**Background**

A builder of large machine tools needs a scraper chip conveyor with a coolant tank. Short iron and steel chips fall with the coolant through the machine's underside. Today they are shovelled out by hand, with the machine stopped. The conveyor has to clear them, lift them into a container and send the coolant back. We expect to buy 60 a year. It is mid-priced capital equipment: cost matters, but less than a stopped machine.

**Goals**

- Clear 50 litres of chips an hour, through all shifts.
- Drop them into a container whose rim stands 1.6 m above the floor.
- Return 35 l/min of coolant at 2 bar, through a PN16 DN65 flange.
- Keep chips thicker than 2 mm from the pump. If chips block the coolant's way, the floor must stay dry.
- Hold 150 litres of usable coolant.
- Survive a jam undamaged, and let the operator free it from outside.
- Allow for wear and stretch without work under the machine.
- Guard all moving parts within reach; guards open only with a tool.
- Signal the machine tool to stop its coolant when the conveyor stands or the level is too high.

**Constraints**

- The tunnel under the machine is 900 mm wide, 1.8 m deep and 450 mm high, measured from the bed's seat.
- The bed has pads along both sides, 831 mm between centres. They lie 0.1 m and 1.02 m from the inner end, 261 mm and 120 mm above the bed's seat.
- The inlet must rise 8 mm to meet the chip outlet's seal, a rectangle 840 x 362 mm overall, centred 337 mm from the inner end.
- The rear fixing is four M12 in an upright face 760 mm wide, 3.9 m from the inner end: 710 mm apart, 45 and 95 mm above the seat. The seat is 80 mm above the floor.
- Overall at most 6.8 m long, 1.3 m wide and 2.6 m high; at most 2.3 t with coolant.
- Supply is 400 V, 50 Hz, from a 16 A socket. Electrics follow EN 60204-1.
- The coolant is a water-based emulsion carrying abrasive fines.

# The design

## What the belt has to pull and survive

At 20 mm/s, with 22 scrapers on a belt of 13.99 m, 113 scrapers an hour reach the head. Half a litre on each gives 57 l/h. On a 60 degree incline the pocket between floor, blade and flange holds about 1.6 l (2,385 mm² x 670 mm), so it need be only a third full.

I estimate the working pull at 2.5 kN, still to be measured. The jam is the governing load. A 0.55 kW motor at 3.2 rpm could give 550 / 0.335 = 1,640 N m before losses. On a 63 mm sprocket radius that is 26 kN, close to the 28 kN that breaks one chain. A motor breaker alone is therefore no protection. A slip clutch on the head shaft, set to 400 N m, limits the pull to 400 / 0.063 = 6.35 kN. One chain carrying all of it keeps a factor of 4.4.

## Getting from a low tunnel to a high container

| Choice | Taken | Alternative and why it loses |
|---|---|---|
| Working run | Lower run, scraping the floor | Carrying on the upper run lets fines settle below, where the returning scrapers drag them to the tail |
| Incline | 60 degrees | 30 degrees needs well over 7 m overall. 45 degrees fits at about 6.7 m, but adds about half a metre of incline to both runs |
| Tank | Beside the trough, 280 mm wide, 315 mm deep | Under the trough only 165 mm is left above the seat; the pump reaches 290 mm below its flange |
| Chain take-up | At the head | The tail lies inside the tunnel |

Chips fall through the empty upper run. In the bend the pull lifts the lower chains off the floor, so hold-down rails guide their rollers. The scrapers run 1 mm over the straight floor and less than 3 mm over it in the bend.

The casing is also the frame. It is split at 2.42 m, which gives two weldments instead of one of 6.1 m. The flanges clamp a 4 mm steel spacer, and a 5 mm rubber strip inside it is squeezed by 20%.

Seven screwed covers lie over the belt from the inlet frame to the hood. They can't begin at the tunnel's mouth: an arm would reach the belt through the 47 mm left under the tunnel's roof, and ISO 13857 asks for 850 mm behind such a gap. They begin 1.28 m inside.

## Seating the inlet from outside the tunnel

Four levers carry ball-bearing rollers on the bed's pads. Rods run back to nuts 1.94 m from the inner end, outside the tunnel. Ten degrees of swing lifts 62 x sin 10° - 52 x (1 - cos 10°) = 10.0 mm at the shorter pair.

## Keeping chips out of the pump

A screen in the side wall would sit behind the chains and rails, where nothing can wipe it. I put it under a 150 x 50 mm duct between the two runs. Its 240 slots of 17 x 1.5 mm open 61 cm², so 40 l/min passes at 0.11 m/s. The duct's 30 inlet holes of 16 mm lie between the screen's ribs, since a rib that crossed a wider hole could bend under a wedged chip. The underside clears the scrapers by 5 mm. Rubber squeegees on two scrapers stand 8 mm proud and wipe it about every six minutes.

If the screen still blinds, coolant spills through a wall grate with its sill at z 395 (above the floor). At 40 l/min it stands about 15 mm higher, still below the trough's lowest unsealed opening at 423. A basket with the same 1.5 mm slots catches what comes over.

The trough doubles as the coolant store. Between the pump's start level (370) and the duct's inner floor (322.5) it gives 0.77 x 4.9 x 0.0475 m = 179 l. The tank adds 31 l. Less the submerged parts, about 200 l is usable.

## A head that tightens without upsetting its drive

The bearings sit on slides with 65 mm of travel. That is more than one 63 mm pitch, so a worn chain can lose two links. An arm on the drive-side slide takes the gearmotor along, and the drive chain's centres stay at 317.8 mm.

A weighted rubber wiper strips each scraper at the outlet. When the belt runs back, its blade bends aside.

## Materials and processes for sixty a year

Sixty a year pays for no press tools or castings. Nearly everything is flat plate, simple folds, rolled arcs or bar. The cost of one conveyor has still to be worked out.

| Pieces | Material | Process and what it asks |
|---|---|---|
| Walls, tank, covers, deck | S235 | Laser, fold or roll, weld, paint; flat patterns |
| Main floors, chain rails | S355 | Laser or sawn flat, some rolled; ramps where rollers enter |
| Scrapers | Wear steel 450 HB, 5 mm | Laser, fold; 13 mm inner bend radius |
| Head shaft, sprockets, clutch hub | C45 | Turned and milled; conveyor and pinion teeth induction-hardened |
| Tail shaft | Hardened shaft steel | Cut from ground stock; one diameter |
| Long lever rods | 42CrMo4 | Threaded and cranked |
| Screen, basket, inlet baffles | Stainless 304 | Laser, folded where needed; left bare |
| Wiper blade, squeegees, gasket | NBR | Cut from sheet |

Wear steel also serves the jam. A scraper caught at its middle reaches an estimated 655 MPa, beyond S355 but within this plate's 1,200 MPa yield.

I buy the MC28 chains, 12B drive chain, gearmotor, immersion pump, bearings, bushes, seals, valves, fittings, sensors and switchgear.

## Closing an endless belt inside a casing

1. Weld both sections and bolt them together.
2. Drop in the tail shaft, with its wheels and plates slid to the middle; move them out to the walls. Fit screen and deck.
3. Lower the head shaft with its sprockets into the open wall slots; add slides and bearings.
4. Bolt the scrapers to the chains, draw the open belt in, and close it on the head sprockets.
5. Fit wiper, side covers, gearmotor, clutch, drive chain, guards and top cover.
6. Fit levers, rollers and rods, then basket, pump, riser and switch box. Wire, screw on the belt's covers and run wet.

## Where it meets the brief, and where it doesn't

| Target | Verdict |
|---|---|
| 50 l/h of chips | To be tested: 57 l/h assumes half a litre a scraper. Life through all shifts isn't shown either: a long run must measure how fast the fines wear chains, rails and pump |
| 1.6 m container | Met: outlet at 1.8 m |
| 35 l/min at 2 bar | To be tested: pump rated 40 l/min at 2.5 bar, less about 0.1 bar for height. Flange met: PN16 DN65, four 18 mm holes on a 145 mm circle |
| Chips over 2 mm kept out | Met while the basket is emptied: 1.5 mm slots on both paths |
| No flood when blocked | To be tested: about 410 against 423 at 40 l/min |
| 150 l usable | Met: about 200 l |
| Jam | **Missed** at the screen: a chip wedged there can dent the slots. Every rib has solid metal behind it, but only 6.5 mm wide between the holes: screen, ribs and the duct's 5 mm floor must still be sized for a chip wedged at the clutch's full pull. Elsewhere to be tested: clutch at 400 N m; hold-to-run Reverse on the switch box |
| Wear and stretch | Met for the chains: 65 mm, at the head. **Missed** for the tail hubs: their grease nipples lie in the tunnel, so the trough must be drawn out to reach them. Grease must come through the standing tail shaft, from nipples behind the tunnel |
| Guarding | **Missed** at the chip outlet, which is open. The conveyor must bring a fixed guard from the outlet down to the container's rim, its gaps worked out to ISO 13857, and a switch that keeps the belt still, and so the machine's coolant off, while the container is away. Elsewhere met: the drive is enclosed, and screwed covers lie over trough and return run |
| Stop signal | Met for belt and tank, though up to 45 s late in a jam: the contact opens when the belt's drive stops or the tank's level reaches 405. **Missed** for the trough: behind a blinded screen it stands at about 410, unseen by the tank's float, so it needs a float of its own |
| Tunnel | Met: 872 of 900 mm over the roller pins, 417 of 450 mm to the inlet frame, under 435 mm when fully raised |
| Pads, rear fixing, seal | Met: rollers 831 mm apart, at 0.1 and 1.02 m, 261 and 120 mm up; foot holes 710 mm apart, at 3.9 m, 45 and 95 mm up; frame 840 x 362 mm, centred at 337 mm |
| 8 mm inlet lift | Met: 10.0 mm at the shorter levers |
| Overall size | Met: 6.10 x 1.15 m; 2.32 m high, under 2.35 m with the take-up fully out; 6.8 x 1.3 x 2.6 m is allowed |
| 2.3 t | Met by estimate: 1.84 t with 505 l |
| 16 A supply | Met: 7.7 A |
| EN 60204-1 | To be tested |

Three trade-offs remain. If one chain alone slips the clutch, its outer tail bush bears at least 2 x 6,350 / (25 x 20) = 25 MPa. That must be checked against the bush maker's limit before release, and the bush lengthened if it is over. The basket needs a weekly look: chips in it mean a blinded screen or worn squeegees. The 3 kW pump motor is large for 167 W of hydraulic power (40 l/min at 2.5 bar), so a smaller unit is worth seeking.

The model that follows doesn't yet show what the four missed targets still ask for. All four hold up its release, the guarding first, since hands can reach the moving belt through the outlet.

design.py (build123d, millimetres) builds the pieces and their assembly, and ends with product, the parts list, where each made piece names the folder of its shop programs. Its other words: bodies: what moves as one, the first standing still; joins: how the copies of a body hold; joints: a tree, each at 0 in the pose drawn; stops: copies that meet at the end of a range; loops: pins that close a linkage; couples: gears, screws, belts and cables; followers: pushed along until they touch; order: each copy with the way it comes from, and how far; show: about six seconds of the product at work; stands: false if it is held, hung or bolted down; mounted: what a wall, door or bench holds; yearly: how many are made in a year; spec: the ratings, loads, sizes and flows of such a product; drives: what moves each axis; tools: tool points with their payload; harnesses: wires and cables with their ends, holds and runs, cut to length; fills: oil, gas, sand, potting or vacuum in a vessel, not drawn. Part 1 of 6:

FILE: design.py
"""Scraper chip conveyor with coolant tank. x across (+x: tank side), y from tail to head, z up."""

from functools import partial
from math import acos, atan2, cos, degrees, dist, pi, radians, sin, sqrt, tan

from build123d import *


# ---------------------------------------------------------------- sizes
# On the casing a place is (along, height above the rim); depths are counted down from the rim.

SIDES = (-1, 1)
FOOT_Z, SLIDE_IN_H = 80, 400  # the foot lies on the machine tool's bed; only the leg's screws reach the floor
RIM_Z, HALF, DEPTH = FOOT_Z + SLIDE_IN_H, 390, 235
WALL_T, FLOOR_T = 5, 6
INSIDE, UNDER_Z = HALF - WALL_T, RIM_Z - DEPTH
JOINT_Y = 2420
GASKET_T, JOINT_GAP = 5, 4  # the flanges close on a steel spacer, and squeeze the gasket by 20%
GASKET_IN, GASKET_OUT = -2, 8  # its edges, from the trough's outside
FRONT_L, MIDDLE_Y = JOINT_Y - JOINT_GAP / 2, JOINT_Y + JOINT_GAP / 2
BEND_Y, BEND_R, SLOPE = 4580, 400, 60
MIDDLE_L = BEND_Y - MIDDLE_Y
COS, SIN = cos(radians(SLOPE)), sin(radians(SLOPE))
INCLINE_Y, INCLINE_Z = BEND_Y + BEND_R * SIN, RIM_Z + BEND_R * (1 - COS)
DISCHARGE_Z, LIP_AT = 1800, 1520  # the hood's level outlet, and the end of the floor inside it

# Conveyor chain ISO 1977 MC28, hollow pins
PITCH, LINKS, TEETH = 63, 222, 6
ROLLER_D, INNER_W, PLATE_H, PLATE_T = 36, 20, 25, 3.5
PIN_D, PIN_BORE, PIN_L, LINK_PLAY = 13, 8.2, 36, 0.25
OUTER_W = INNER_W + 2 * (PLATE_T + LINK_PLAY)
CHAIN_R = PITCH / 2 / sin(pi / TEETH)
AXIS_DEPTH = 137.5
TAIL_R = DEPTH - AXIS_DEPTH
HEAD_AT = 1758
FIRST_PIN = 11.5  # behind the head shaft, on the upper run
SCRAPER_EVERY, LONG_BAY = 10, 37  # the bay round that link is two links longer
JOINING_LINK = LINKS - 3  # the chains are closed and opened on the head sprockets, where no rail is in the way
JOINING_PIN_END, CLIP_GROOVE, CLIP_T = 21, 10, 1.2  # E-clips DIN 6799
OUTER_LINKS = [k for k in range(1, LINKS, 2) if k != JOINING_LINK]
SCRAPER_LINKS = [k + 2 * (k > LONG_BAY) for k in range(1, LINKS - 2, SCRAPER_EVERY)]
BELT_W, SCRAPER_LEG, SCRAPER_FLANGE, SCRAPER_T, SCRAPER_R = 670, 50, 45, 5, 13
SCRAPER_REACH, SCRAPER_BACK = 27, -12  # the edge runs 1 over the floor, and less than 3 in the bend
LUG_L, LUG_H, LUG_T = 94, 44, 5
CHAIN_X = BELT_W / 2 + LUG_T + PIN_L / 2
SQUEEGEE_SCRAPERS, SQUEEGEE_W, SQUEEGEE_T, SQUEEGEE_PROUD = (8, 19), 250, 5, 8  # on two scrapers, half the belt apart, a rubber lip stands over the flange, and wipes the screen
SQUEEGEE_Z, SQUEEGEE_BAR, SQUEEGEE_SCREWS = -7, 20, [(100 * k, 0) for k in range(-1, 2)]

# Chain guides, shields and deck
RAIL_W, RAIL_T, RAIL_PLAY, HOLD_PLAY = 40, 10, 0.5, 2.5
BEND_HOLD_T, BEND_FLOOR_T = (RAIL_T + s * (HOLD_PLAY - RAIL_PLAY) for s in (1, -1))  # in the bend the pull lifts the rollers, so their play lies under them
RAIL_X, WEB_T = INSIDE - RAIL_W / 2, 5
FLOOR_RAIL = DEPTH - FLOOR_T - RAIL_T
UPPER_RAIL = AXIS_DEPTH - CHAIN_R + ROLLER_D / 2 + RAIL_PLAY
HOLD_RAIL = AXIS_DEPTH + CHAIN_R - ROLLER_D / 2 - HOLD_PLAY - RAIL_T
TOP_RAIL = HOLD_RAIL - 2 * CHAIN_R
WEB_TOP = UPPER_RAIL + RAIL_T
WEB_H, WEB_X = HOLD_RAIL - WEB_TOP, INSIDE - RAIL_W + WEB_T / 2
GUIDE_FROM, GUIDE_TO, FLOOR_RAIL_TO, CAP_TO = 170, 1640, 1680, 150
LEAD_IN, LEAD_ANGLE, TOP_RAIL_FLARE = 2, 10, 8  # ramps where the rollers run onto a rail
SHIELD_FROM, SHIELD_DEPTH, SHIELD_W, SHIELD_T = 72, 33, 53, 3
DECK_Y, DECK_W, DECK_T, DECK_PLAY = 4450, 2 * (INSIDE - RAIL_W), 5, 2
DECK_TOP = WEB_TOP + DECK_T  # the squeegees pass over it
DECK_PANELS, DECK_GRIP, DECK_GRIP_X = [(0, 390), (391, 1020), (1021, GUIDE_TO)], 8, 250  # butted
DECK_SCREW, DECK_HOLE, DECK_SCREW_X, DECK_SCREWS = 6, 6.6, 310, [25 + 420 * k for k in range(4)]
DECK_SCREWS += [365, 1580]  # under a scraper and under the hood
DECK_HEAD, DECK_SINK = 13.4, 13.7  # ISO 10642
LEDGE_W, LEDGE_T = 50, 8
LEDGE_X = (DECK_W - LEDGE_W) / 2
RIM_HOLE_YS, RIM_HOLE_Z, RIM_HOLE_D, CAP_HOLE_X = (106, 640), -20, 7, 340
SHIELD_X, SHIELD_HOLE_X = INSIDE - SHIELD_W / 2, 373

# Covers over the belt, from the inlet frame to the hood
BELT_COVER_W, COVER_EDGE, COVER_TAB_W, COVER_TAB_T = 2 * HALF - 4, 40, 24, 6
TROUGH_COVERS, TROUGH_COVER_L = [520 + 1000 * k for k in range(4)], 999  # butted
INCLINE_COVERS, INCLINE_COVER_L, BEND_COVER_END = (61, 759), 696, 60
COVER_TAB_YS = [y + edge for y in TROUGH_COVERS for edge in (COVER_EDGE, TROUGH_COVER_L - COVER_EDGE)] + [BEND_Y - BEND_COVER_END / 2]
SHIELD_HOLES = [BEND_COVER_END / 2] + [along + edge for along in INCLINE_COVERS for edge in (COVER_EDGE, INCLINE_COVER_L - COVER_EDGE)]
SILL_AT, SILL_L, SILL_W = 1445, 32, 700

# Tail shaft: it stands still, and the wheels turn on it
TAIL_SHAFT_D, TAIL_BOLT, TAIL_SEAL_T = 25, (146, -AXIS_DEPTH), 2
SET_SCREW, SEAT_LEAD = 8, 1
TAIL_WHEEL_D, TAIL_WHEEL_W, TAIL_HUB_D, TAIL_HUB_L = 2 * (AXIS_DEPTH - UPPER_RAIL), 17, 50, 56
TAIL_PLATE_H, TAIL_PLATE_T, TAIL_END_PLAY, TAIL_NOSE_R = 78, 15, 0.5, 29
TAIL_SCREW_L, TAIL_SCREW_ANGLE = 16, 120  # a key reaches it through the gap behind the shields
TAIL_BUSH_D, TAIL_BUSH_L, TAIL_BUSH_PLAY, GREASE_ROOM_D = 32, 20, 0.1, 28  # ISO 4379
HUB_NIPPLE, HUB_NIPPLE_Z = 6, -26  # a grease gun reaches it from above, beside the chain
LIP_SEAL_W, LIP_GRIP, COLLAR_D, COLLAR_W, COLLAR_SCREW = 4, 0.4, 56, 22, 10  # sealing rings G, and collars DIN 703
TAIL_BOSS = INSIDE - TAIL_PLATE_T - TAIL_END_PLAY - CHAIN_X
TAIL_SEAT = SEAT_LEAD + LIP_SEAL_W + TAIL_BUSH_L
COLLAR_X = CHAIN_X - TAIL_HUB_L - TAIL_END_PLAY - COLLAR_W / 2

# Inlet frame
FRAME_Y, FRAME_L, FRAME_W = 337, 362, 840
FRAME_WEB, FRAME_LEG, FRAME_T = 20, 17, 3
BAFFLE_W, BAFFLE_SLOPE, BAFFLE_Z = 78, 30, 11
BAFFLE_HOLES = [(s * 62, 18) for s in SIDES]

# Bolted joint
FLANGE_W, FLANGE_T = 35, 10
FLANGE_X, FLANGE_LOW = HALF + 18, -DEPTH - 18
JOINT_BOLTS = [(s * FLANGE_X, h) for s in SIDES for h in (-15, -93, -177)] + [(FLANGE_X * k / 3, FLANGE_LOW) for k in range(-3, 4)]
JOINT_DOWELS, DOWEL_D, DOWEL_L = [(s * FLANGE_X, h) for s in SIDES for h in (-51, -219)], 10, 24

# Supports
CHANNEL_YS, CHANNEL_L, CHANNEL_W, CHANNEL_H, SUPPORT_T = (2250, 2630, 4530), 840, 100, 80, 6
FOOT_Y, FOOT_TOP, FOOT_SOLE, FOOT_H = 3975, 190, 80, SLIDE_IN_H - DEPTH
FOOT_HOLES = [(s * 355, z) for s in SIDES for z in (45, 95)]
LEG_Y, LEG_DEEP, LEG_Z, SOLE_T = 5450, 120, 65, 20
LEVEL_X, LEVEL_Y, LEVEL_D, LEVEL_L = 315, LEG_Y - 65, 20, 150

# Lifting points and roller levers, as (y, z)
LIFT_HOLE, LIFT_D = (42, -46), 22
LINK_L, LINK_W, LINK_T, LINK_HOLE = 100, 50, 12, 25
LINK_YS, LINK_Z, LINK_ON_INCLINE = (2755, 2660), RIM_Z - 38, (780, -30)  # pulled upright, every link's eye stands over the rim
BOSS_D, BOSS_COLLAR, BOSS_PLAY, LEVER_T, THICK_WASHER = 24, 6, 0.5, 10, 5
LEVER_X = HALF + BOSS_COLLAR + LEVER_T
TAIL_PIVOT, TAIL_ROLLER, TAIL_EYE, TAIL_KNEE = (190, RIM_Z - 160), (-90, 47), (10, -62), (-22, 68)
MID_PIVOT, MID_ROLLER, MID_EYE, MID_HEEL = (958, RIM_Z - 202), (62, -52), (15, 58), (0, -44)
ROD_D, ROD_X, ROD_SLOPE, ROD_KINK_Y, ROD_START, ROD_PAST = 12, LEVER_X + 10.5, 3, 930, 30, 65
ANCHOR_Y, ANCHOR_T, ANCHOR_W, ANCHOR_H, ROD_GAP = 1940, 12, 45, 125, 36
ANCHOR_Z = MID_PIVOT[1] + MID_EYE[1] + (ANCHOR_Y - MID_PIVOT[0] - MID_EYE[0]) * tan(radians(ROD_SLOPE))
ROD_THREADS, ROD_BEND_R, SETTING_TURNS, ANCHOR_HOLE, SEAT_D = (45, 130), 60, 6, 13.5, 17.5
SEAT_DEEP = (SEAT_D - ANCHOR_HOLE) / 2
PIN_COLLAR, PIN_SEAT_END, PIN_END, PLUG_WELD = 2, 16.5, 30, 3

# Head
HOOD_FROM, HOOD_TO, HOOD_HIGH, HOOD_HALF, HOOD_BACK_Y = 1470, 1900, 25, 455, 6092
HOOD_LOW = round((DISCHARGE_Z - INCLINE_Z - HOOD_FROM * SIN) / COS)
HOOD_Z, COVER_T, HEAD_T, HEAD_LIP = 2290, 3, 6, 55
POCKET_X, HEAD_FROM = HOOD_HALF - COVER_T, HOOD_FROM + 2 * COVER_T + 1
COVER_POSTS = [(1705, 2), (1760, -285), (1520, -290)]
FILLER_H, FILLER_T, FILLER_HOLES = 380, 8, (40, 340)
FILLER_X = (HALF + POCKET_X) / 2
COVER_SCREW, LIP_SCREW, LIP_SCREWS, LIP_SCREW_Y = 8, 6, (-300, 0, 300), 5862
APRON_AT, APRON_L, APRON_SLOPE = LIP_AT - 6, 78, 65
TAKE_UP, SHAFT_SLOT = (-30, 35), 44  # more than a pitch in all, so that a worn chain can lose two links
SERVICE_AT, SERVICE_D = (1520, CHAIN_R - AXIS_DEPTH), 32  # where the scrapers' bolts pass the walls, in their socket spanner
SHROUD_R, SHROUD_LEG, SHROUD_GAP = 100, 130, 3
POST_D, POST_FLATS, POST_DEEP, POST_STUD = 20, 17, 20, 18
SLIDE_T, SLIDE_W, SLIDE_ENDS = 12, 210, (-145, 80)
SLIDE_STUDS = [(n, h) for n in (-60, 30) for h in (-88, 88)]
STUD_L, STUD_SEAT, STUD_HOLE = 35, 3, 12.2  # plug-welded from inside, so that no bead lifts the slide
BLOCK_AT, BLOCK_T, BLOCK_W, TENSION_X, TENSION_L = 1400, 20, 50, 422, 320
TENSION_D, TENSION_HOLE = 16, 17.5
UCF_SQUARE, UCF_BOLTS, UCF_FLANGE, UCF_H = 117, 92, 16, 44.4  # UCF207
INSERT_SCREW, NIPPLE_AT, GREASE_HOLE = 39.2, (49, 25), 22  # a grease gun's tube reaches each nipple through the top cover
UCF_HOLES = [(a * UCF_BOLTS / 2, b * UCF_BOLTS / 2) for a in SIDES for b in SIDES]
SHAFT_BAR, SHAFT_D, JOURNAL_D, CLUTCH_BORE, SLIP_FIT = 42, 40, 35, 32, 0.02
END_SCREW, END_SCREW_DEEP, CENTRE_HOLE = 12, 24, 8
BUSH_GRIP, WHEEL_BUSH_GRIP = 0.055, 0.085  # interference in H7 bores
SPROCKET_TIP, SPROCKET_W, TOOTH_TAPER, HUB_D, HUB_ENDS = 152, 17, 0.2, 70, (-14, 25)
SEAT_PLAY, TOOTH_LEAD = 0.6, 0.3  # the teeth run so many degrees ahead of the rollers that they pull
HEAD_TEETH = (TEETH, PITCH, ROLLER_D / 2 + SEAT_PLAY, SPROCKET_TIP)
KEY_H, KEY_DEEP, KEY_OVER, KEY_ROOT, KEY_EDGE = 8, 5, 3.3, 0.5, 0.6  # DIN 6885, 10 x 8 and 12 x 8
WIPER_PIVOT, WIPER_EDGE, WIPER_RAKE, WIPER_SWING = (1590, -345), (40, 150), -45, 32
WIPER_W, WIPER_FREE, WIPER_T, WIPER_ARM_X, WIPER_ROD_D = 640, 70, 8, 280, 16
HOLDER_W, HOLDER_T, CLAMP_T, BLADE_SCREW, BLADE_HOLE = 30, 6, 4, 6, 6.6
BLADE_SCREWS = [(150 * k, WIPER_FREE + HOLDER_W / 2) for k in range(-2, 3)]
WEIGHT_D, WEIGHT_L, WEIGHT_AT = 60, 60, (-50, 23)
WIPER_STOP_R, WIPER_STOP_ANGLE, WIPER_SCREW, WIPER_SCREW_DEEP = 55, 50, 8, 20
WIPER_TUBE, WIPER_WALL, WIPER_BUSH, WIPER_BUSH_L = 26.9, 3.2, 22, 20

# Drive: roller chain ISO 606 12B and slip clutch
DRIVE_PITCH, DRIVE_ROLLER, DRIVE_INNER, DRIVE_PLATE, DRIVE_PLATE_T = 19.05, 12.07, 11.68, 16, 1.8
DRIVE_PIN, DRIVE_PIN_L, DRIVE_SEAT = 5.72, 22.6, DRIVE_ROLLER / 2 + 0.1
TAUT_LINKS, PINION_LINKS, SLACK_LINKS, WHEEL_LINKS = 16, 9, 17, 22  # 64 in all
PINION_TEETH, WHEEL_TEETH, WHEEL_T = 20, 40, 11.1
PINION_TIP, WHEEL_TIP = 130, 251
WHEEL_BORE, WHEEL_BUSH_L, WHEEL_HOLE, WHEEL_HOLE_R, WHEEL_HOLES = 68, 10, 7, 85, 6
PINION_R, WHEEL_R = (DRIVE_PITCH / 2 / sin(pi / z) for z in (PINION_TEETH, WHEEL_TEETH))
CLUTCH_X, CLUTCH_D, CLUTCH_L, CLUTCH_FLANGE, BARREL_D, BARREL_FLAT = 470, 140, 72, 12, 60, 25
LINING_T, PRESSURE_T, SPRING_H, END_WASHER_T = 4, 9.5, 8, 8
BARREL_PITCH, BARREL_THREAD, CLUTCH_NUT_D, CLUTCH_NUT_H = 2, 27, 80, 11
BARREL_FIT = 0.05  # f8: in a jam the wheel's bush runs on the barrel
LOCK_SCREW, LOCK_SCREW_L, LOCK_ANGLES = 6, 10, (0, 120, 240)
WHEEL_X = CLUTCH_X + CLUTCH_FLANGE + LINING_T + WHEEL_T / 2
PRESSURE_X = WHEEL_X + WHEEL_T / 2 + LINING_T
FLAT_FROM, CLUTCH_NUT_X = PRESSURE_X - CLUTCH_X - 3, PRESSURE_X + PRESSURE_T + SPRING_H
SHAFT_END = CLUTCH_X + CLUTCH_L - 1
BASE_T, BASE_X, BASE_ALONG = SLIDE_T, (150, 452), (-188, 168)
BASE_TRAVEL, CHAIN_SETTING = (-35, 40), (-30, 5)  # of the motor base: on the head plate, and against the slide that carries it along
SLEEVE_D, SLEEVE_BORE, SLEEVE_PLAY = 18, 12.5, 0.5
DRAW_X, DRAW_H, DRAW_BLOCK, DRAW_L = 436, 27, -176, 200  # the rod that ties the motor base to the slide's arm
ARM_NECK, ARM_KNEE, ARM_GAP = 24, (100, 130), 3
GEAR_X, GEAR_AT, GEAR_AXIS, OUTPUT_D, OUTPUT_L = 447, 1667, 130, 35, 70
GEAR_H, GEAR_TOP, MOTOR_DROP = HOOD_HIGH + BASE_T + GEAR_AXIS, 82, 21
PINION_AT = (GEAR_AT - HEAD_AT, GEAR_H + AXIS_DEPTH)
GEAR_FEET, GEAR_FOOT_T = [(x, n) for x in (-240, -45) for n in (-105, 105)], 19
BASE_BOLTS = [(x, n) for x in (168, 434) for n in (-110, 110)]
BOLT, BOLT_HOLE = 12, 13  # of tail plates, levers, bearings and gearmotor
GUARD_W, GUARD_T = 115, 2
GUARD_X = HOOD_HALF + GUARD_T
GUARD_CORNERS = [(5485, 2155), (5900, 1925), (6095, 2020), (6095, 2245), (5990, 2320), (5575, 2320)]  # its back
GUARD_POSTS = COVER_POSTS[:2]
GUARD_TAB_AT, GUARD_TAB_W, GUARD_TAB_T = 85, 25, 6  # down the guard's sloping top
GUARD_DISC_D, GUARD_DISC_FLAT = 200, 80  # its flat clears the slide's arm
FACE_SCREW, FACE_HOLE, FACE_DEEP, FACE_SQUARE = 6, 6.6, 12, 60  # tapped holes in the gearbox's output face
FACE_SCREWS = [(a * FACE_SQUARE / 2, b * FACE_SQUARE / 2) for a in SIDES for b in SIDES]

# Tank, screen, pump and riser
TANK_Y, TANK_L, TANK_X, TANK_T, TANK_RIM = 2760, 1560, 670, 5, 32
TANK_Z = UNDER_Z - CHANNEL_H
TANK_BAR, WEIR_BAR, WEIR_H = (3030, 40), (3620, 110), 130  # weir
PLATE_Y, PUMP_PLATE_T = 3890, 10
SPARE_PORT = (530, RIM_Z - 120)
DRAIN_PORT, TROUGH_DRAIN, SIGHT_AT = (SPARE_PORT[0], TANK_Z + 30), (280, 4400), (2800, RIM_Z - 100)
PORT_HOLE, PORT_D, PORT_L = 36, 48, 20
G1, G2, G_QUARTER, PIPE_PITCH, QUARTER_PITCH = 33.25, 59.61, 13.16, 2.309, 1.337  # ISO 228
DUCT_Y, DUCT_W, DUCT_H, DUCT_T, DUCT_ENDS = 3690, 150, 50, 5, (-5, TANK_X - TANK_T)
DUCT_R, DUCT_HOLE, DUCT_INLET, DUCT_HOLE_Y, DUCT_OUTLETS = 2 * DUCT_T, 32, 16, 28, (520, 570, 620)
SCREEN_L, SCREEN_T, SCREEN_SCREW, SCREEN_SCREW_XS = 230, 2, 6, (20, 210)
SCREEN_X, SCREEN_HOLE, SCREEN_RAMP, SCREEN_LEAD = SCREEN_L / 2, 6.6, 20, 30
RIBS, RIB_PITCH, RIB_T, RIB_H = 11, 22.5, 4, 8
RIB_XS = [SCREEN_X + RIB_PITCH * (k - RIBS // 2) for k in range(RIBS)]
SLOT_L, SLOT_W, SLOT_PITCH, SLOTS = 17, 1.5, 4, 24
SPILL_Y, SPILL_SILL, SPILL_W, SPILL_H, SPILL_PITCH, SPILLS = 3340, -85, 5, 30, 12, 40
SPOUT_W, SPOUT_T = 20, 5
BASKET_L, BASKET_W, BASKET_H, BASKET_T, BASKET_R, BASKET_Z = 510, 120, 75, 1.5, 2, 305
BASKET_PLAY, BASKET_EAR, FINGER_HOLE, BASKET_RESTS, REST_TOE = 1, 44, 25, (-160, 160), 6
SIEVE_L, SIEVE_PITCH, SIEVE_ROWS, SIEVE_SLOTS = 42, 8, 50, 60
PUMP_AT, RISER_OFF = (500, 4130), (97, -140)
PUMP_Z, PUMP_FLANGE_T, PUMP_BOLT = RIM_Z + PUMP_PLATE_T, 16, 10
PUMP_BOLTS = [(x, y) for x in (-82, 120) for y in (-195, 100)]
LABEL_W, LABEL_H, LABEL_T, LABEL_AT, LABEL_HOLE, LABEL_HOLES = 70, 315, 8, (-35, 150, 115), 5.5, (15, 75)
FLOAT_AT, FLOAT_D, FLOAT_LEVELS = (600, 4282), 28, (290, 370, 405)  # the pump stops, the pump starts, the machine tool is warned
PIPE_D, PIPE_BORE, PIPE_THREAD, SOCKET_THREAD, PIPE_TURNED = 60.3, 52.3, 17, 22, 27
PIPE_TAPER, PIPE_GAUGE, PIPE_USEFUL = 1 / 16, 15.9, 23.4  # ISO 7-1 R2, which wedges in the fittings' Rp2
GAUGE_HOLE, GAUGE_OUT, GAUGE_BORE, GAUGE_THREAD = 22, 75, 6, 15
SOCKET_Z, GAUGE_Z, UNION_Z, VENT_Z, OUTLET_Z = 516, 800, 830, 1225, 1280
COUPLING_L, UNION_L, VALVE_L, CHECK_L, CHECK_TURN = 56, 65, 110, 160, -42
NIPPLE_L, NIPPLE_FLATS, NIPPLE_HEX, FITTING_BORE = 54, 62, 10, 50
FITTING_GAP = NIPPLE_L - 2 * PIPE_THREAD
OUTLET_L, OUTLET_T, OUTLET_HOLE, OUTLET_SOCKET = 32, 20, 18, 61
COUPLING_Z, VALVE_Z = SOCKET_Z + FITTING_GAP, UNION_Z + UNION_L + FITTING_GAP + VALVE_L / 2
CHECK_Z = VALVE_Z + VALVE_L / 2 + FITTING_GAP
RISER_PIPE_Z, OUTLET_PIPE_Z = COUPLING_Z + COUPLING_L - PIPE_THREAD, CHECK_Z + CHECK_L - PIPE_THREAD
RISER_PIPE_L, OUTLET_PIPE_L = UNION_Z + PIPE_THREAD - RISER_PIPE_Z, OUTLET_Z - OUTLET_L + PIPE_THREAD - OUTLET_PIPE_Z
VENT_ARM, VENT_DROP, HOSE_D = 36, 85, 6
RETURN_AT, RETURN_H, RETURN_HOLE = (118, -40), 20, 14  # the vent hose's way back into the tank

# Switch box and sensors
BOX_AT = (5210, 800)
BOX_W, BOX_H, BOX_D, LID_D, BOX_T = 400, 200, 100, 20, 3
BRACKET_T, BOX_SCREW, BOX_SEAL_T = 8, 5, 1
BOX_SCREWS = [(s * 115, y) for s in SIDES for y in (11, BOX_H - 11)]
LID_SCREWS = [(s * (BOX_W / 2 - 9), y) for s in SIDES for y in (9, BOX_H - 9)]
DIN_Z, DIN_H, DIN_L, DIN_SCREWS = 9, 7.5, 376, (-120, 120)
ENTRY_UNDER, POLE_PITCH, SWITCH_FLAT, SWITCH_ENTRY_Z = 10.5, 6.5, 16, 92  # where the wires go in
EARTH_AT, EARTH_D, EARTH_L, LUG_THICK = (-156, 151), 6, 20, 0.8
LUG_REACH, LUG_BARREL, LOCK_WASHER_T = 20, 4.4, 0.7
RAIL_CLAW = [(17.6, 0), (17.6, -1.1), (16.9, -1.1), (18, -4)]
INLET_Z = 52
BUTTON_XS, BUTTON_Z = {"Stop": -140, "Start": -30, "Halt": 10, "Reverse": 50}, 82  # in the box's top
SWITCH_L, SWITCH_NUT_H, BUTTON_TRAVEL = 40, 6, 5
BEZEL_D, BEZEL_H, CAP_D, CAP_H, CAP_SUNK = 32, 6, 24, 15, 3
POWER_GLANDS, SENSOR_GLAND, SIGNAL_AT, GLAND_THREAD = [(-171, 38), (-147, 38), (152.5, 54)], (130, 54), (172, 80), 8
RUN_SENSOR, SENSOR_D, SENSOR_PITCH, SENSOR_L, FLOAT_HEAD = (424, CHAIN_R - AXIS_DEPTH), 18, 1, 84, 40
SENSOR_BOSS, SENSOR_BACK = 20, 0.5  # its face lies behind the wall's, out of the bolt heads' way
SENSOR_NUT = WALL_T + SENSOR_BOSS - SENSOR_BACK
PAD_L, PAD_W, PAD_T, PAD_LEAD = 200, 20, 3, 2.5
GEAR_GLAND, PUMP_GLAND = (-380, -146, -MOTOR_DROP), (25, 173, 135)
POWER_CABLE, SENSOR_CABLE = 8, 4.7
CLIP_EYE, CLIP_TAB, CLIP_PITCH = (-14, 5.5), 2, 190
LIP_CLIPS, WALL_CLIPS = [(120 + CLIP_PITCH * k, 5) for k in range(2)], [(1360 - CLIP_PITCH * k, -24) for k in range(2)]
DROP_Y, WALL_DROP, LEG_DROP = 5406, (1440, 1240), (900, 540)  # the drive cable's clips straight down wall and leg
BAR_Y, BAR_Z, BAR_L, BAR_W, BAR_T = 4480, 445, 920, 30, 8
PUMP_CLIPS, FLOAT_CLIPS = [4520 + 240 * k for k in range(4)], [4560 + 160 * k for k in range(3)]

HEX = {4: (7, 2.8, 3.2), 5: (8, 3.5, 4.7), 6: (10, 4, 5.2), 8: (13, 5.3, 6.8), 10: (16, 6.4, 8.4), 12: (18, 7.5, 10.8), 16: (24, 10, 14.8), 20: (30, 12.5, 18)}  # flats, head, nut
WASHER = {6: (6.4, 12, 1.6), 10: (10.5, 20, 2), 12: (13, 24, 2.5)}  # bore, outside, thickness
WELD_NUT = {6: (11, 5), 12: (19, 10)}  # DIN 929: flats, height
COARSE = {5: 0.8, 6: 1, 8: 1.25, 10: 1.5, 12: 1.75, 16: 2, 20: 2.5}
TAP_DRILL = {5: 4.2, 6: 5, 8: 6.8, 10: 8.5, 12: 10.2, 16: 14, 20: 17.5, SENSOR_D: 17, G_QUARTER: 11.8, G1: 30.75, G2: 57}
LOW = (Align.CENTER, Align.CENTER, Align.MIN)

# ---------------------------------------------------------------- geometry


def polar(r, angle, at=(0, 0)):
    return at[0] + r * cos(radians(angle)), at[1] + r * sin(radians(angle))


def bearing_of(a, b):
    return degrees(atan2(b[1] - a[1], b[0] - a[0]))


def shifted(a, b):
    return a[0] + b[0], a[1] + b[1]


def from_incline(along, high):
    return INCLINE_Y + along * COS - high * SIN, INCLINE_Z + along * SIN + high * COS


def to_incline(y, z):
    return (y - INCLINE_Y) * COS + (z - INCLINE_Z) * SIN, (z - INCLINE_Z) * COS - (y - INCLINE_Y) * SIN


def hood_back(along, y=HOOD_BACK_Y):
    """Where a line square to the incline meets the hood's upright back."""
    return along, (INCLINE_Y + along * COS - y) / SIN


def hood_top(under, along=None, high=HOOD_HIGH):
    """Where a level so far under the hood's top meets its front, or its chamfer."""
    rise = HOOD_Z - under - INCLINE_Z
    return (along, (rise - along * SIN) / COS) if along else ((rise - high * COS) / SIN, high)


def chain_line(s, slack):
    """The point s along the chain's way: from the head down the upper run, round the tail and back."""
    level, upper, lower = BEND_Y - TAIL_R + slack, BEND_R + AXIS_DEPTH - CHAIN_R, BEND_R + AXIS_DEPTH + CHAIN_R
    legs = [(HEAD_AT, 0), (upper * radians(SLOPE), -upper), (level, 0), (CHAIN_R * pi, CHAIN_R),
            (level, 0), (lower * radians(SLOPE), lower), (HEAD_AT, 0), (CHAIN_R * pi, CHAIN_R)]
    s %= sum(length for length, _ in legs)
    point, heading = from_incline(HEAD_AT, CHAIN_R - AXIS_DEPTH), SLOPE + 180
    for length, radius in legs:
        run = min(s, length)
        if radius:
            centre = polar(radius, heading + 90, point)
            heading += degrees(run / radius)
            point = polar(radius, heading - 90, centre)
        else:
            point = polar(run, heading, point)
        s -= run
        if s <= 0:
            break
    return point


def chain_pins(travel=0):
    """Pin centres after that travel, the first one again at the end. The chain's slack gathers behind the tail wheels."""
    slack = 0
    for _ in range(3):
        s = FIRST_PIN + travel
        pins = [chain_line(s, slack)]
        for _ in range(LINKS):
            s += PITCH
            while abs(short := PITCH - dist(pins[-1], pin := chain_line(s, slack))) > 1e-6:
                s += short
            pins.append(pin)
        slack += (to_incline(*pins[0])[0] - to_incline(*pins[-1])[0]) / 2
    return pins


def link_angles(pins):
    return [bearing_of(a, b) for a, b in zip(pins, pins[1:])]


def seated_angle(pins):
    """The head shaft's angle, counted from the pin that lies deepest in the sprocket."""
    k = max(range(LINKS), key=lambda i: to_incline(*pins[i])[0])
    return bearing_of(from_incline(HEAD_AT, -AXIS_DEPTH), pins[k]) + (LINKS - k) * 360 / TEETH


def drive_pins():
    """The drive chain's pins about the head shaft: up the taut strand, round the pinion, down the sagging strand and round the wheel."""
    apart, strand = dist((0, 0), PINION_AT), TAUT_LINKS * DRIVE_PITCH
    leave = bearing_of((0, 0), PINION_AT) - degrees(acos((WHEEL_R - PINION_R) / apart))
    on_wheel = [polar(WHEEL_R, leave - k * 360 / WHEEL_TEETH) for k in range(WHEEL_LINKS, -1, -1)]
    reach = dist(on_wheel[-1], PINION_AT)
    enter = bearing_of(PINION_AT, on_wheel[-1]) + degrees(acos((reach ** 2 + PINION_R ** 2 - strand ** 2) / (2 * reach * PINION_R)))
    on_pinion = [polar(PINION_R, enter + k * 360 / PINION_TEETH, PINION_AT) for k in range(PINION_LINKS + 1)]
    pins = [polar(k * DRIVE_PITCH, bearing_of(on_wheel[-1], on_pinion[0]), on_wheel[-1]) for k in range(TAUT_LINKS)] + on_pinion
    fold = degrees(sqrt(24 * (1 - dist(on_pinion[-1], on_wheel[0]) / SLACK_LINKS / DRIVE_PITCH) / (SLACK_LINKS ** 2 - 1)))
    for k in range(SLACK_LINKS - 1):
        pins.append(polar(DRIVE_PITCH, bearing_of(on_pinion[-1], on_wheel[0]) + fold * (k - (SLACK_LINKS - 1) / 2), pins[-1]))
    return pins + on_wheel[:-1]


# ---------------------------------------------------------------- sketches and features


def outline(*corners):
    """A polygon; a third number rounds that corner."""
    with BuildSketch() as sketch:
        Polygon(*[c[:2] for c in corners], align=None)
        for x, y, radius in (c for c in corners if len(c) == 3):
            fillet(sketch.vertices().sort_by_distance((x, y, 0))[0], radius)
    return sketch.sketch


def folded(points, t, radius):
    """The section of a folded sheet: one face runs through the points, the metal lies to their left."""
    ways = [bearing_of(a, b) for a, b in zip(points, points[1:])]
    right, left = [points[0]], [polar(t, ways[0] + 90, points[0])]
    for point, before, after in zip(points[1:], ways, ways[1:]):
        turn = (after - before + 180) % 360 - 180
        right.append((*point, radius + t * (turn > 0)))
        left.append((*polar(t / cos(radians(turn / 2)), before + turn / 2 + 90, point), radius + t * (turn < 0)))
    return outline(*right, points[-1], polar(t, ways[-1] + 90, points[-1]), *left[::-1])


def lobes(*circles):
    """The outline drawn anticlockwise round circles (x, y, r); a negative radius is a hollow."""
    ahead = circles[1:] + circles[:1]
    normals = [bearing_of(a, b) - degrees(acos((a[2] - b[2]) / dist(a[:2], b[:2]))) for a, b in zip(circles, ahead)]
    with BuildSketch() as sketch:
        with BuildLine():
            for a, b, start, end in zip(circles, ahead, normals[-1:] + normals, normals):
                sweep_angle = (end - start) % 360 - 360 * (a[2] < 0)
                ThreePointArc(*[polar(a[2], start + sweep_angle * k / 2, a) for k in range(3)])
                Line(polar(a[2], end, a), polar(b[2], end, b))
        make_face()
    return sketch.sketch


def tooth_gap(teeth, pitch, seat_r, tip_d, angle=0):
    """From crest to crest through a roller seat. The flanks are struck from the neighbouring seats."""
    step, r, flank, tip = 360 / teeth, pitch / 2 / sin(pi / teeth), pitch - seat_r, tip_d / 2
    half = step - degrees(acos((r * r + tip * tip - flank * flank) / (2 * r * tip)))
    enter, leave = (polar(seat_r, angle + s * (90 + step / 2), polar(r, angle)) for s in SIDES)
    return polar(tip, angle - half), enter, polar(r - seat_r, angle), leave, polar(tip, angle + half)


def toothed_rim(teeth, pitch, seat_r, tip_d, width):
    """A sprocket's plate, the first seat on +x. The teeth taper toward their tips, to find their way between the chain's plates."""
    gaps = [tooth_gap(teeth, pitch, seat_r, tip_d, k * 360 / teeth) for k in range(teeth + 1)]
    with BuildSketch() as sketch:
        with BuildLine():
            for gap, ahead in zip(gaps, gaps[1:]):
                RadiusArc(*gap[:2], seat_r - pitch)
                ThreePointArc(*gap[1:4])
                RadiusArc(*gap[3:], seat_r - pitch)
                RadiusArc(gap[4], ahead[0], -tip_d / 2)
        make_face()
    extrude(sketch.sketch, width / 2, both=True)
    start, run = tip_d / 2 - round(0.6 * width), round(width)
    for s in SIDES:
        taper = outline((start, s * width / 2), (start + run, s * (width / 2 - run * TOOTH_TAPER)), (start + run, s * width / 2))
        revolve(Plane.XZ * taper, Axis.Z, mode=Mode.SUBTRACT)


def sprocket_hub(start, end, width):
    """Chamfered, and blended into a plate of that width."""
    r, half = HUB_D / 2, width / 2
    revolve(Plane.XZ * outline((0, start), (r - 1, start), (r, start + 1), (r, -half, 2), (r + 4, -half), (r + 4, half), (r, half, 2), (r, end - 1), (r - 1, end), (0, end)), Axis.Z)


def holes(points, d):
    """Round holes in the open sketch."""
    with Locations(*points):
        Circle(d / 2, mode=Mode.SUBTRACT)


def slots(points, travel, d):
    """Slots along x in the open sketch, in which a pin at each point has that travel."""
    with Locations(*[shifted(p, (sum(travel) / 2, 0)) for p in points]):
        SlotCenterToCenter(max(travel) - min(travel), d, mode=Mode.SUBTRACT)


def drill(plane, points, d, depth):
    """Holes in the open part, from a plane along its normal."""
    with BuildSketch(plane) as sketch:
        with Locations(*points):
            Circle(d / 2)
    extrude(sketch.sketch, depth, mode=Mode.SUBTRACT)


def turned(start, *steps, bore=0, on=Plane.XY, mode=Mode.ADD):
    """A stepped round about a plane's normal: each step is (diameter, end), or (diameter, end diameter, end) for a cone."""
    points, z = [(bore / 2, start)], start
    for step in steps:
        points += [p for p in ((step[0] / 2, z), (step[-2] / 2, step[-1])) if p != points[-1]]
        z = step[-1]
    section = outline(*dict.fromkeys([*points, (bore / 2, z)]))
    revolve(on.location * (Plane.XZ * section), Axis(on.origin, on.z_dir), mode=mode)


def core_depth(d, depth, pitch=None):
    """To the tip of the drill for a blind thread: its full width goes three pitches deeper."""
    return depth + round(3 * (pitch or COARSE[d])) + 0.3 * TAP_DRILL[d]


def tapped(on, d, depth, pitch=None):
    """A blind thread along a plane's normal."""
    core, tip = TAP_DRILL[d], core_depth(d, depth, pitch)
    turned(0, (d, depth), (core, tip - 0.3 * core), (core, 0, tip), on=on, mode=Mode.SUBTRACT)


def prism(flats, start, end, sides=6, on=Plane.XY, mode=Mode.ADD):
    with BuildSketch(on.offset(start)) as sketch:
        RegularPolygon(flats / 2, sides, major_radius=False)
    extrude(sketch.sketch, end - start, mode=mode)


def block(xs, ys, zs, radius=0, mode=Mode.ADD):
    """A block between limits, its upright edges rounded."""
    corners = [(xs[i], ys[k], radius)[:3 if radius else 2] for i, k in ((0, 0), (1, 0), (1, 1), (0, 1))]
    extrude(Plane.XY.offset(zs[0]) * outline(*corners), zs[1] - zs[0], dir=(0, 0, 1), mode=mode)


def key_seat(d, width, length, z):
    """A key's pocket on the +x side of a shaft along z."""
    with BuildSketch(Plane.YZ.offset(d / 2 - KEY_DEEP)) as sketch:
        with Locations((0, z)):
            SlotOverall(length, width, rotation=90)
    extrude(sketch.sketch, KEY_H, mode=Mode.SUBTRACT)


def chamfered_bore(d, start, end):
    turned(start, (d + 1, d, start + 0.5), (d, end - 0.5), (d, d + 1, end), mode=Mode.SUBTRACT)


def keyed_bore(d, width, start, end):
    chamfered_bore(d, start, end)
    block((0, d / 2 + KEY_OVER), (-width / 2, width / 2), (start, end), KEY_ROOT, Mode.SUBTRACT)


def strip(width, length, thick):
    """A flat that starts at y = 0 and hangs under z = 0."""
    with BuildPart() as flat:
        Box(width, length, thick, align=(Align.CENTER, Align.MIN, Align.MAX))
    return flat.part


def rail(length):
    """A chain rail, its running face on z = 0 and its lead-in at y = 0."""
    with BuildPart() as bar:
        side_view = outline((0, -LEAD_IN), (0, -RAIL_T), (length, -RAIL_T), (length, 0), (LEAD_IN / tan(radians(LEAD_ANGLE)), 0))
        extrude(Plane.YZ * side_view, RAIL_W / 2, both=True)
    return bar.part


def curved_strip(width, depth, thick, flare=0):
    """A piece of the bend, about the bend's centre. A flare carries its curve on past both ends."""
    with BuildPart() as curve:
        with BuildSketch(Plane.XZ.rotated((-flare, 0, 0))):
            with Locations((0, -BEND_R - depth - thick / 2)):
                Rectangle(width, thick)
        revolve(axis=Axis.X, revolution_arc=SLOPE + 2 * flare)
    return curve.part


# ---------------------------------------------------------------- front trough


def make_front_wall():
    with BuildPart() as wall:
        with BuildSketch(Plane.YZ):
            add(outline((0, 0), (0, -DEPTH, TAIL_R), (FRONT_L, -DEPTH), (FRONT_L, 0)))
            holes([LIFT_HOLE], LIFT_D)
            holes([TAIL_BOLT], BOLT_HOLE)
            holes([(y, RIM_HOLE_Z) for y in RIM_HOLE_YS], RIM_HOLE_D)
        extrude(amount=WALL_T / 2, both=True)
    return wall.part


def make_front_floor():
    return strip(2 * INSIDE, FRONT_L - CAP_TO, FLOOR_T)


def make_tail_cap():
    with BuildPart() as cap:
        extrude(Plane.YZ * folded([(0, 0), (0, -DEPTH), (CAP_TO, -DEPTH)], FLOOR_T, TAIL_R - FLOOR_T), INSIDE, both=True)
        drill(Plane.XZ, [(s * CAP_HOLE_X, RIM_HOLE_Z) for s in SIDES], RIM_HOLE_D, -FLOOR_T)
    return cap.part


def make_front_floor_rail():
    return rail(FRONT_L - TAIL_R)


def make_front_guide_rail():
    return rail(FRONT_L - GUIDE_FROM)


def make_front_shield():
    """It keeps falling chips off the upper chain, and the chain on its rail."""
    return strip(RAIL_W, FRONT_L - SHIELD_FROM, WALL_T)


def make_tail_plate():
    """One bolt holds it to the wall; the chain's pull presses its back against the ends of the guide rails"""
    r, back = TAIL_NOSE_R, GUIDE_FROM - TAIL_R
    with BuildPart() as plate:
        with BuildSketch(Plane.YZ):
            with BuildLine():
                Polyline((0, -r), (r, -TAIL_PLATE_H / 2), (back, -TAIL_PLATE_H / 2), (back, TAIL_PLATE_H / 2), (r, TAIL_PLATE_H / 2), (0, r))
                ThreePointArc((0, r), (-r, 0), (0, -r))
            make_face()
            holes([(0, 0)], TAIL_SHAFT_D)
            holes([(TAIL_BOLT[0] - TAIL_R, 0)], BOLT)
        extrude(amount=TAIL_PLATE_T / 2, both=True)
        drill(Plane.XY.rotated((TAIL_SCREW_ANGLE - 90, 0, 0)), [(0, 0)], SET_SCREW, r)
    return plate.part


def make_tail_shaft():
    """It has one diameter throughout, so that collars, wheels and plates slide to its middle to pass the shields."""
    d, end = TAIL_SHAFT_D - SLIP_FIT, INSIDE - 1
    with BuildPart() as shaft:
        turned(-end, (d - 2, d, 1 - end), (d, end - 1), (d, d - 2, end))
    return shaft.part


def make_tail_wheel():
    """The chain's rollers ride on its rim. Its hub has a bronze bush and a seal in each end, and a grease room between them.
    The outer bush lies under the chain, and bears 26 MPa when one chain alone slips the clutch"""
    r, hub, half = TAIL_WHEEL_D / 2, TAIL_HUB_D / 2, TAIL_WHEEL_W / 2
    with BuildPart() as wheel:
        section = outline((0, -TAIL_HUB_L), (hub - 1, -TAIL_HUB_L), (hub, 1 - TAIL_HUB_L), (hub, -half, 2), (r - 2, -half), (r, 2 - half),
                          (r, half - 2), (r - 2, half), (hub, half), (hub - 1, TAIL_BOSS), (0, TAIL_BOSS))
        revolve(Plane.XZ * section, Axis.Z)
        for end in (Plane.XY.offset(-TAIL_HUB_L), Plane.YX.offset(-TAIL_BOSS)):
            turned(0, (TAIL_BUSH_D + SEAT_LEAD, TAIL_BUSH_D, SEAT_LEAD), (TAIL_BUSH_D, TAIL_SEAT), (GREASE_ROOM_D, TAIL_HUB_L), on=end, mode=Mode.SUBTRACT)
        drill(Plane.YZ, [(0, HUB_NIPPLE_Z)], HUB_NIPPLE, hub)
    return wheel.part


def make_lip_seal():
    """Its lip points outward, toward -z: it keeps coolant and fines out, and lets fresh grease flush the bush."""
    r, lip = TAIL_BUSH_D / 2, (TAIL_SHAFT_D - LIP_GRIP) / 2
    with BuildPart() as seal:
        section = outline((r - 1, 0), (r, 0), (r, LIP_SEAL_W), (lip + 1.2, LIP_SEAL_W), (lip, 1), (lip + 0.8, 0.5), (lip + 1.8, LIP_SEAL_W - 1), (r - 1, LIP_SEAL_W - 1))
        revolve(Plane.XZ * section, Axis.Z)
    return seal.part


def make_hub_nipple():
    """DIN 3405 A: it is low enough for the scrapers to pass."""
    with BuildPart() as nipple:
        turned(-6, (HUB_NIPPLE, 0))
        prism(7, 0, 3)
        turned(-6, (2, 1.5), (2, 5, 3), mode=Mode.SUBTRACT)
    return nipple.part


def make_shaft_collar():
    with BuildPart() as collar:
        turned(-COLLAR_W / 2, (COLLAR_D, COLLAR_W / 2), bore=TAIL_SHAFT_D)
        drill(Plane.YZ, [(0, 0)], COLLAR_SCREW, COLLAR_D / 2)
    return collar.part


def frame_channel(length):
    """A mitred channel along x, its long side toward +y. Its groove takes the seal of the machine tool's chip outlet."""
    inner, half = length / 2 - FRAME_WEB, FRAME_WEB / 2
    with BuildPart() as channel:
        extrude(outline((-inner, -half), (inner, -half), (length / 2, half), (-length / 2, half)), FRAME_LEG)
        block((-length / 2, length / 2), (FRAME_T - half, half - FRAME_T), (FRAME_T, FRAME_LEG), mode=Mode.SUBTRACT)
    return channel.part


def make_frame_cross_channel():
    return frame_channel(FRAME_W)


def make_frame_side_channel():
    return frame_channel(FRAME_L)


def make_frame_baffle():
    with BuildPart() as baffle:
        add(strip(FRAME_L - 2 * FRAME_WEB, BAFFLE_W, FRAME_T))
        drill(Plane.XY, BAFFLE_HOLES, RIM_HOLE_D, -FRAME_T)
    return baffle.part


def joint_band(inner, outer, radius):
    """A U round the trough, between two distances from its outside."""
    x, low, half, depth = HALF + outer, -DEPTH - outer, HALF + inner, DEPTH + inner
    return outline((-x, 0), (-x, low, radius), (x, low, radius), (x, 0), (half, 0), (half, -depth), (-half, -depth), (-half, 0))


def joint_plate(inner, thick, dowel_hole):
    with BuildPart() as plate:
        with BuildSketch(Plane.XZ):
            add(joint_band(inner, FLANGE_W, 5))
            holes(JOINT_BOLTS, 11)
            holes(JOINT_DOWELS, dowel_hole)
        extrude(amount=thick / 2, both=True)
    return plate.part


def make_joint_flange():
    return joint_plate(0, FLANGE_T, DOWEL_D)


def make_joint_spacer():
    """It lies round the gasket, so that the bolts clamp steel on steel"""
    return joint_plate(GASKET_OUT, JOINT_GAP, DOWEL_D + 0.5)


def make_joint_gasket():
    """Squeezed, it spreads 2.5 inward, and still stays behind floor and walls"""
    with BuildPart() as gasket:
        extrude(Plane.XZ * joint_band(GASKET_IN, GASKET_OUT, 1), GASKET_T / 2, both=True)
    return gasket.part


def make_joint_dowel():
    """Slotted spring pin ISO 8752, 10.5 across when free."""
    with BuildPart() as pin:
        turned(0, (DOWEL_D - 1, DOWEL_D, 2), (DOWEL_D, DOWEL_L - 2), (DOWEL_D, DOWEL_D - 1, DOWEL_L), bore=DOWEL_D - 4)
        block((0, DOWEL_D), (-0.5, 0.5), (0, DOWEL_L), mode=Mode.SUBTRACT)
    return pin.part


def make_cross_channel():
    half = CHANNEL_W / 2
    with BuildPart() as channel:
        extrude(Plane.YZ * folded([(-half, 0), (-half, -CHANNEL_H), (half, -CHANNEL_H), (half, 0)], SUPPORT_T, 8), CHANNEL_L / 2, both=True)
        corners = channel.edges().filter_by(Axis.Y).group_by(Axis.Z)[-1]
        chamfer(corners, CHANNEL_L / 2 - HALF)
    return channel.part


def make_lifting_boss():
    with BuildPart() as boss:
        turned(0, (62, 4), (62, 58, 6), (42, 12), (42, 38, 14), bore=LIFT_D)
    return boss.part


# ---------------------------------------------------------------- middle trough, bend and incline


def make_middle_wall():
    return strip(WALL_T, MIDDLE_L, DEPTH)


def make_tank_side_wall():
    """It has the window for the coolant duct, and a grate that spills 100 l/min into the tank's basket before a blinded screen can flood the trough."""
    with BuildPart() as wall:
        with BuildSketch(Plane.YZ):
            Rectangle(MIDDLE_L, DEPTH, align=(Align.MIN, Align.MAX))
            with Locations((DUCT_Y - MIDDLE_Y, -AXIS_DEPTH)):
                RectangleRounded(DUCT_W + 0.4, DUCT_H + 0.4, DUCT_R, mode=Mode.SUBTRACT)
            with Locations((SPILL_Y - MIDDLE_Y, SPILL_SILL + SPILL_H / 2)), GridLocations(SPILL_PITCH, 0, SPILLS, 1):
                Rectangle(SPILL_W, SPILL_H, mode=Mode.SUBTRACT)
        extrude(amount=WALL_T / 2, both=True)
    return wall.part


def make_middle_floor():
    with BuildPart() as floor:
        add(strip(2 * INSIDE, MIDDLE_L, FLOOR_T))
        drill(Plane.XY, [shifted(TROUGH_DRAIN, (0, -MIDDLE_Y))], PORT_HOLE, -FLOOR_T)
    return floor.part


def make_middle_rail():
    return rail(MIDDLE_L)


def make_middle_shield():
    return strip(RAIL_W, MIDDLE_L, WALL_T)


def make_bend_wall():
    return curved_strip(WALL_T, 0, DEPTH)


def make_bend_floor():
    return curved_strip(2 * INSIDE, DEPTH - FLOOR_T, FLOOR_T)


def make_bend_floor_rail():
    return curved_strip(RAIL_W, DEPTH - FLOOR_T - BEND_FLOOR_T, BEND_FLOOR_T)


def make_bend_hold_rail():
    """It keeps the scrapers down on the floor. A ramp leads the rollers onto it"""
    face, ramp = -BEND_R - HOLD_RAIL - BEND_HOLD_T, LEAD_IN / tan(radians(LEAD_ANGLE))
    with BuildPart() as bar:
        add(curved_strip(RAIL_W, HOLD_RAIL, BEND_HOLD_T))
        extrude(Plane.YZ * outline((0, face), (ramp, face), (0, face + LEAD_IN)), RAIL_W / 2, both=True, mode=Mode.SUBTRACT)
    return bar.part


def make_bend_upper_rail():
    return curved_strip(RAIL_W, UPPER_RAIL, RAIL_T)


def make_bend_top_rail():
    return curved_strip(RAIL_W, TOP_RAIL, RAIL_T, TOP_RAIL_FLARE)

def make_bend_web():
    return curved_strip(WEB_T, WEB_TOP, WEB_H)


def make_bend_shield():
    return curved_strip(SHIELD_W, 0, SHIELD_T)


def make_bend_deck():
    r = BEND_R + DECK_TOP
    with BuildPart() as deck:
        add(curved_strip(DECK_W, DECK_TOP, DECK_T))
        block((-DECK_W / 2, DECK_W / 2), (DECK_Y - BEND_Y, 0), (-r - DECK_T, -r))
    return deck.part


def make_incline_wall():
    """It widens into the head's cheek. The head shaft drops into a slot from the top."""
    top, r = HOOD_TO - COVER_T, SHAFT_SLOT / 2
    step = polar(HEAD_LIP + 1, -SLOPE, hood_top(COVER_T))
    with BuildPart() as wall:
        with BuildSketch(Plane.YZ):
            add(outline((0, 0), (0, -DEPTH), (HOOD_FROM, -DEPTH), (HOOD_FROM, HOOD_LOW), to_incline(HOOD_BACK_Y, DISCHARGE_Z), (*hood_back(top), 6),
                        (*hood_top(COVER_T, top), 6), step, polar(HEAD_T, -SLOPE - 90, step), (*hood_top(COVER_T + HEAD_T, high=HOOD_HIGH - HEAD_T), 10),
                        (HEAD_FROM, HOOD_HIGH - HEAD_T), (HEAD_FROM, 0)))
            add(lobes((HEAD_AT + TAKE_UP[0], -AXIS_DEPTH, r), (HOOD_TO, -AXIS_DEPTH, r)), mode=Mode.SUBTRACT)
            holes(WIPER_RODS, 9)
            holes([SERVICE_AT], SERVICE_D)
            holes([shifted((HEAD_AT, -AXIS_DEPTH), p) for p in SLIDE_STUDS], STUD_HOLE)
        extrude(amount=WALL_T / 2, both=True)
    return wall.part


def make_drive_side_wall():
    with BuildPart() as wall:
        add(make_incline_wall())
        drill(Plane.YZ.offset(-WALL_T / 2), [RUN_SENSOR], 20, WALL_T)
        drill(Plane.YZ.offset(-WALL_T / 2), WALL_CLIPS + [to_incline(DROP_Y, z) for z in WALL_DROP], BOX_SCREW, WALL_T)
    return wall.part


def make_incline_floor():
    return strip(2 * INSIDE, LIP_AT, FLOOR_T)


def make_incline_floor_rail():
    """It runs on past the floor's lip, and ends before the rollers seat in the sprocket."""
    return rail(FLOOR_RAIL_TO)


def make_incline_guide_rail():
    return rail(GUIDE_TO)


def make_incline_web():
    return strip(WEB_T, GUIDE_TO, WEB_H)


def make_incline_shield():
    with BuildPart() as shield:
        with BuildSketch():
            Rectangle(SHIELD_W, GUIDE_TO, align=(Align.CENTER, Align.MIN))
            holes([(SHIELD_HOLE_X - SHIELD_X, along) for along in SHIELD_HOLES], RIM_HOLE_D)
        extrude(amount=SHIELD_T / 2, both=True)
    return shield.part


def deck_screws(start, end):
    return [(s * DECK_SCREW_X, along) for s in SIDES for along in DECK_SCREWS if start < along < end]


def deck_panel(start, end):
    """It weighs 16 kg at most, and lifts out between two scrapers by grips that are screwed into its two M8 holes"""
    half = INSIDE - SHIELD_W - DECK_PLAY
    with BuildPart() as deck:
        block((-half, half), (start, end), (-DECK_T, 0))
        with Locations(*deck_screws(start, end)):
            CounterSinkHole(DECK_HOLE / 2, DECK_SINK / 2, counter_sink_angle=90)
        drill(Plane.XY, [(s * DECK_GRIP_X, (start + end) // 2) for s in SIDES], DECK_GRIP, -DECK_T)
    return deck.part


def make_lower_deck():
    return deck_panel(*DECK_PANELS[0])


def make_incline_deck():
    return deck_panel(*DECK_PANELS[1])


def make_upper_deck():
    return deck_panel(*DECK_PANELS[2])


def make_deck_ledge():
    """The deck lies on it"""
    with BuildPart() as ledge:
        with BuildSketch():
            Rectangle(LEDGE_W, GUIDE_TO, align=(Align.CENTER, Align.MIN))
            holes([(DECK_SCREW_X - LEDGE_X, along) for along in DECK_SCREWS], DECK_SCREW)
        extrude(amount=LEDGE_T / 2, both=True)
    return ledge.part


# ---------------------------------------------------------------- covers over the belt


def belt_cover(length):
    """It lies on the rim, and is screwed down near its corners"""
    with BuildPart() as cover:
        add(strip(BELT_COVER_W, length, COVER_T))
        drill(Plane.XY, [(s * SHIELD_HOLE_X, along) for s in SIDES for along in (COVER_EDGE, length - COVER_EDGE)], RIM_HOLE_D, -COVER_T)
    return cover.part


def make_trough_cover():
    return belt_cover(TROUGH_COVER_L)


def make_incline_cover():
    return belt_cover(INCLINE_COVER_L)
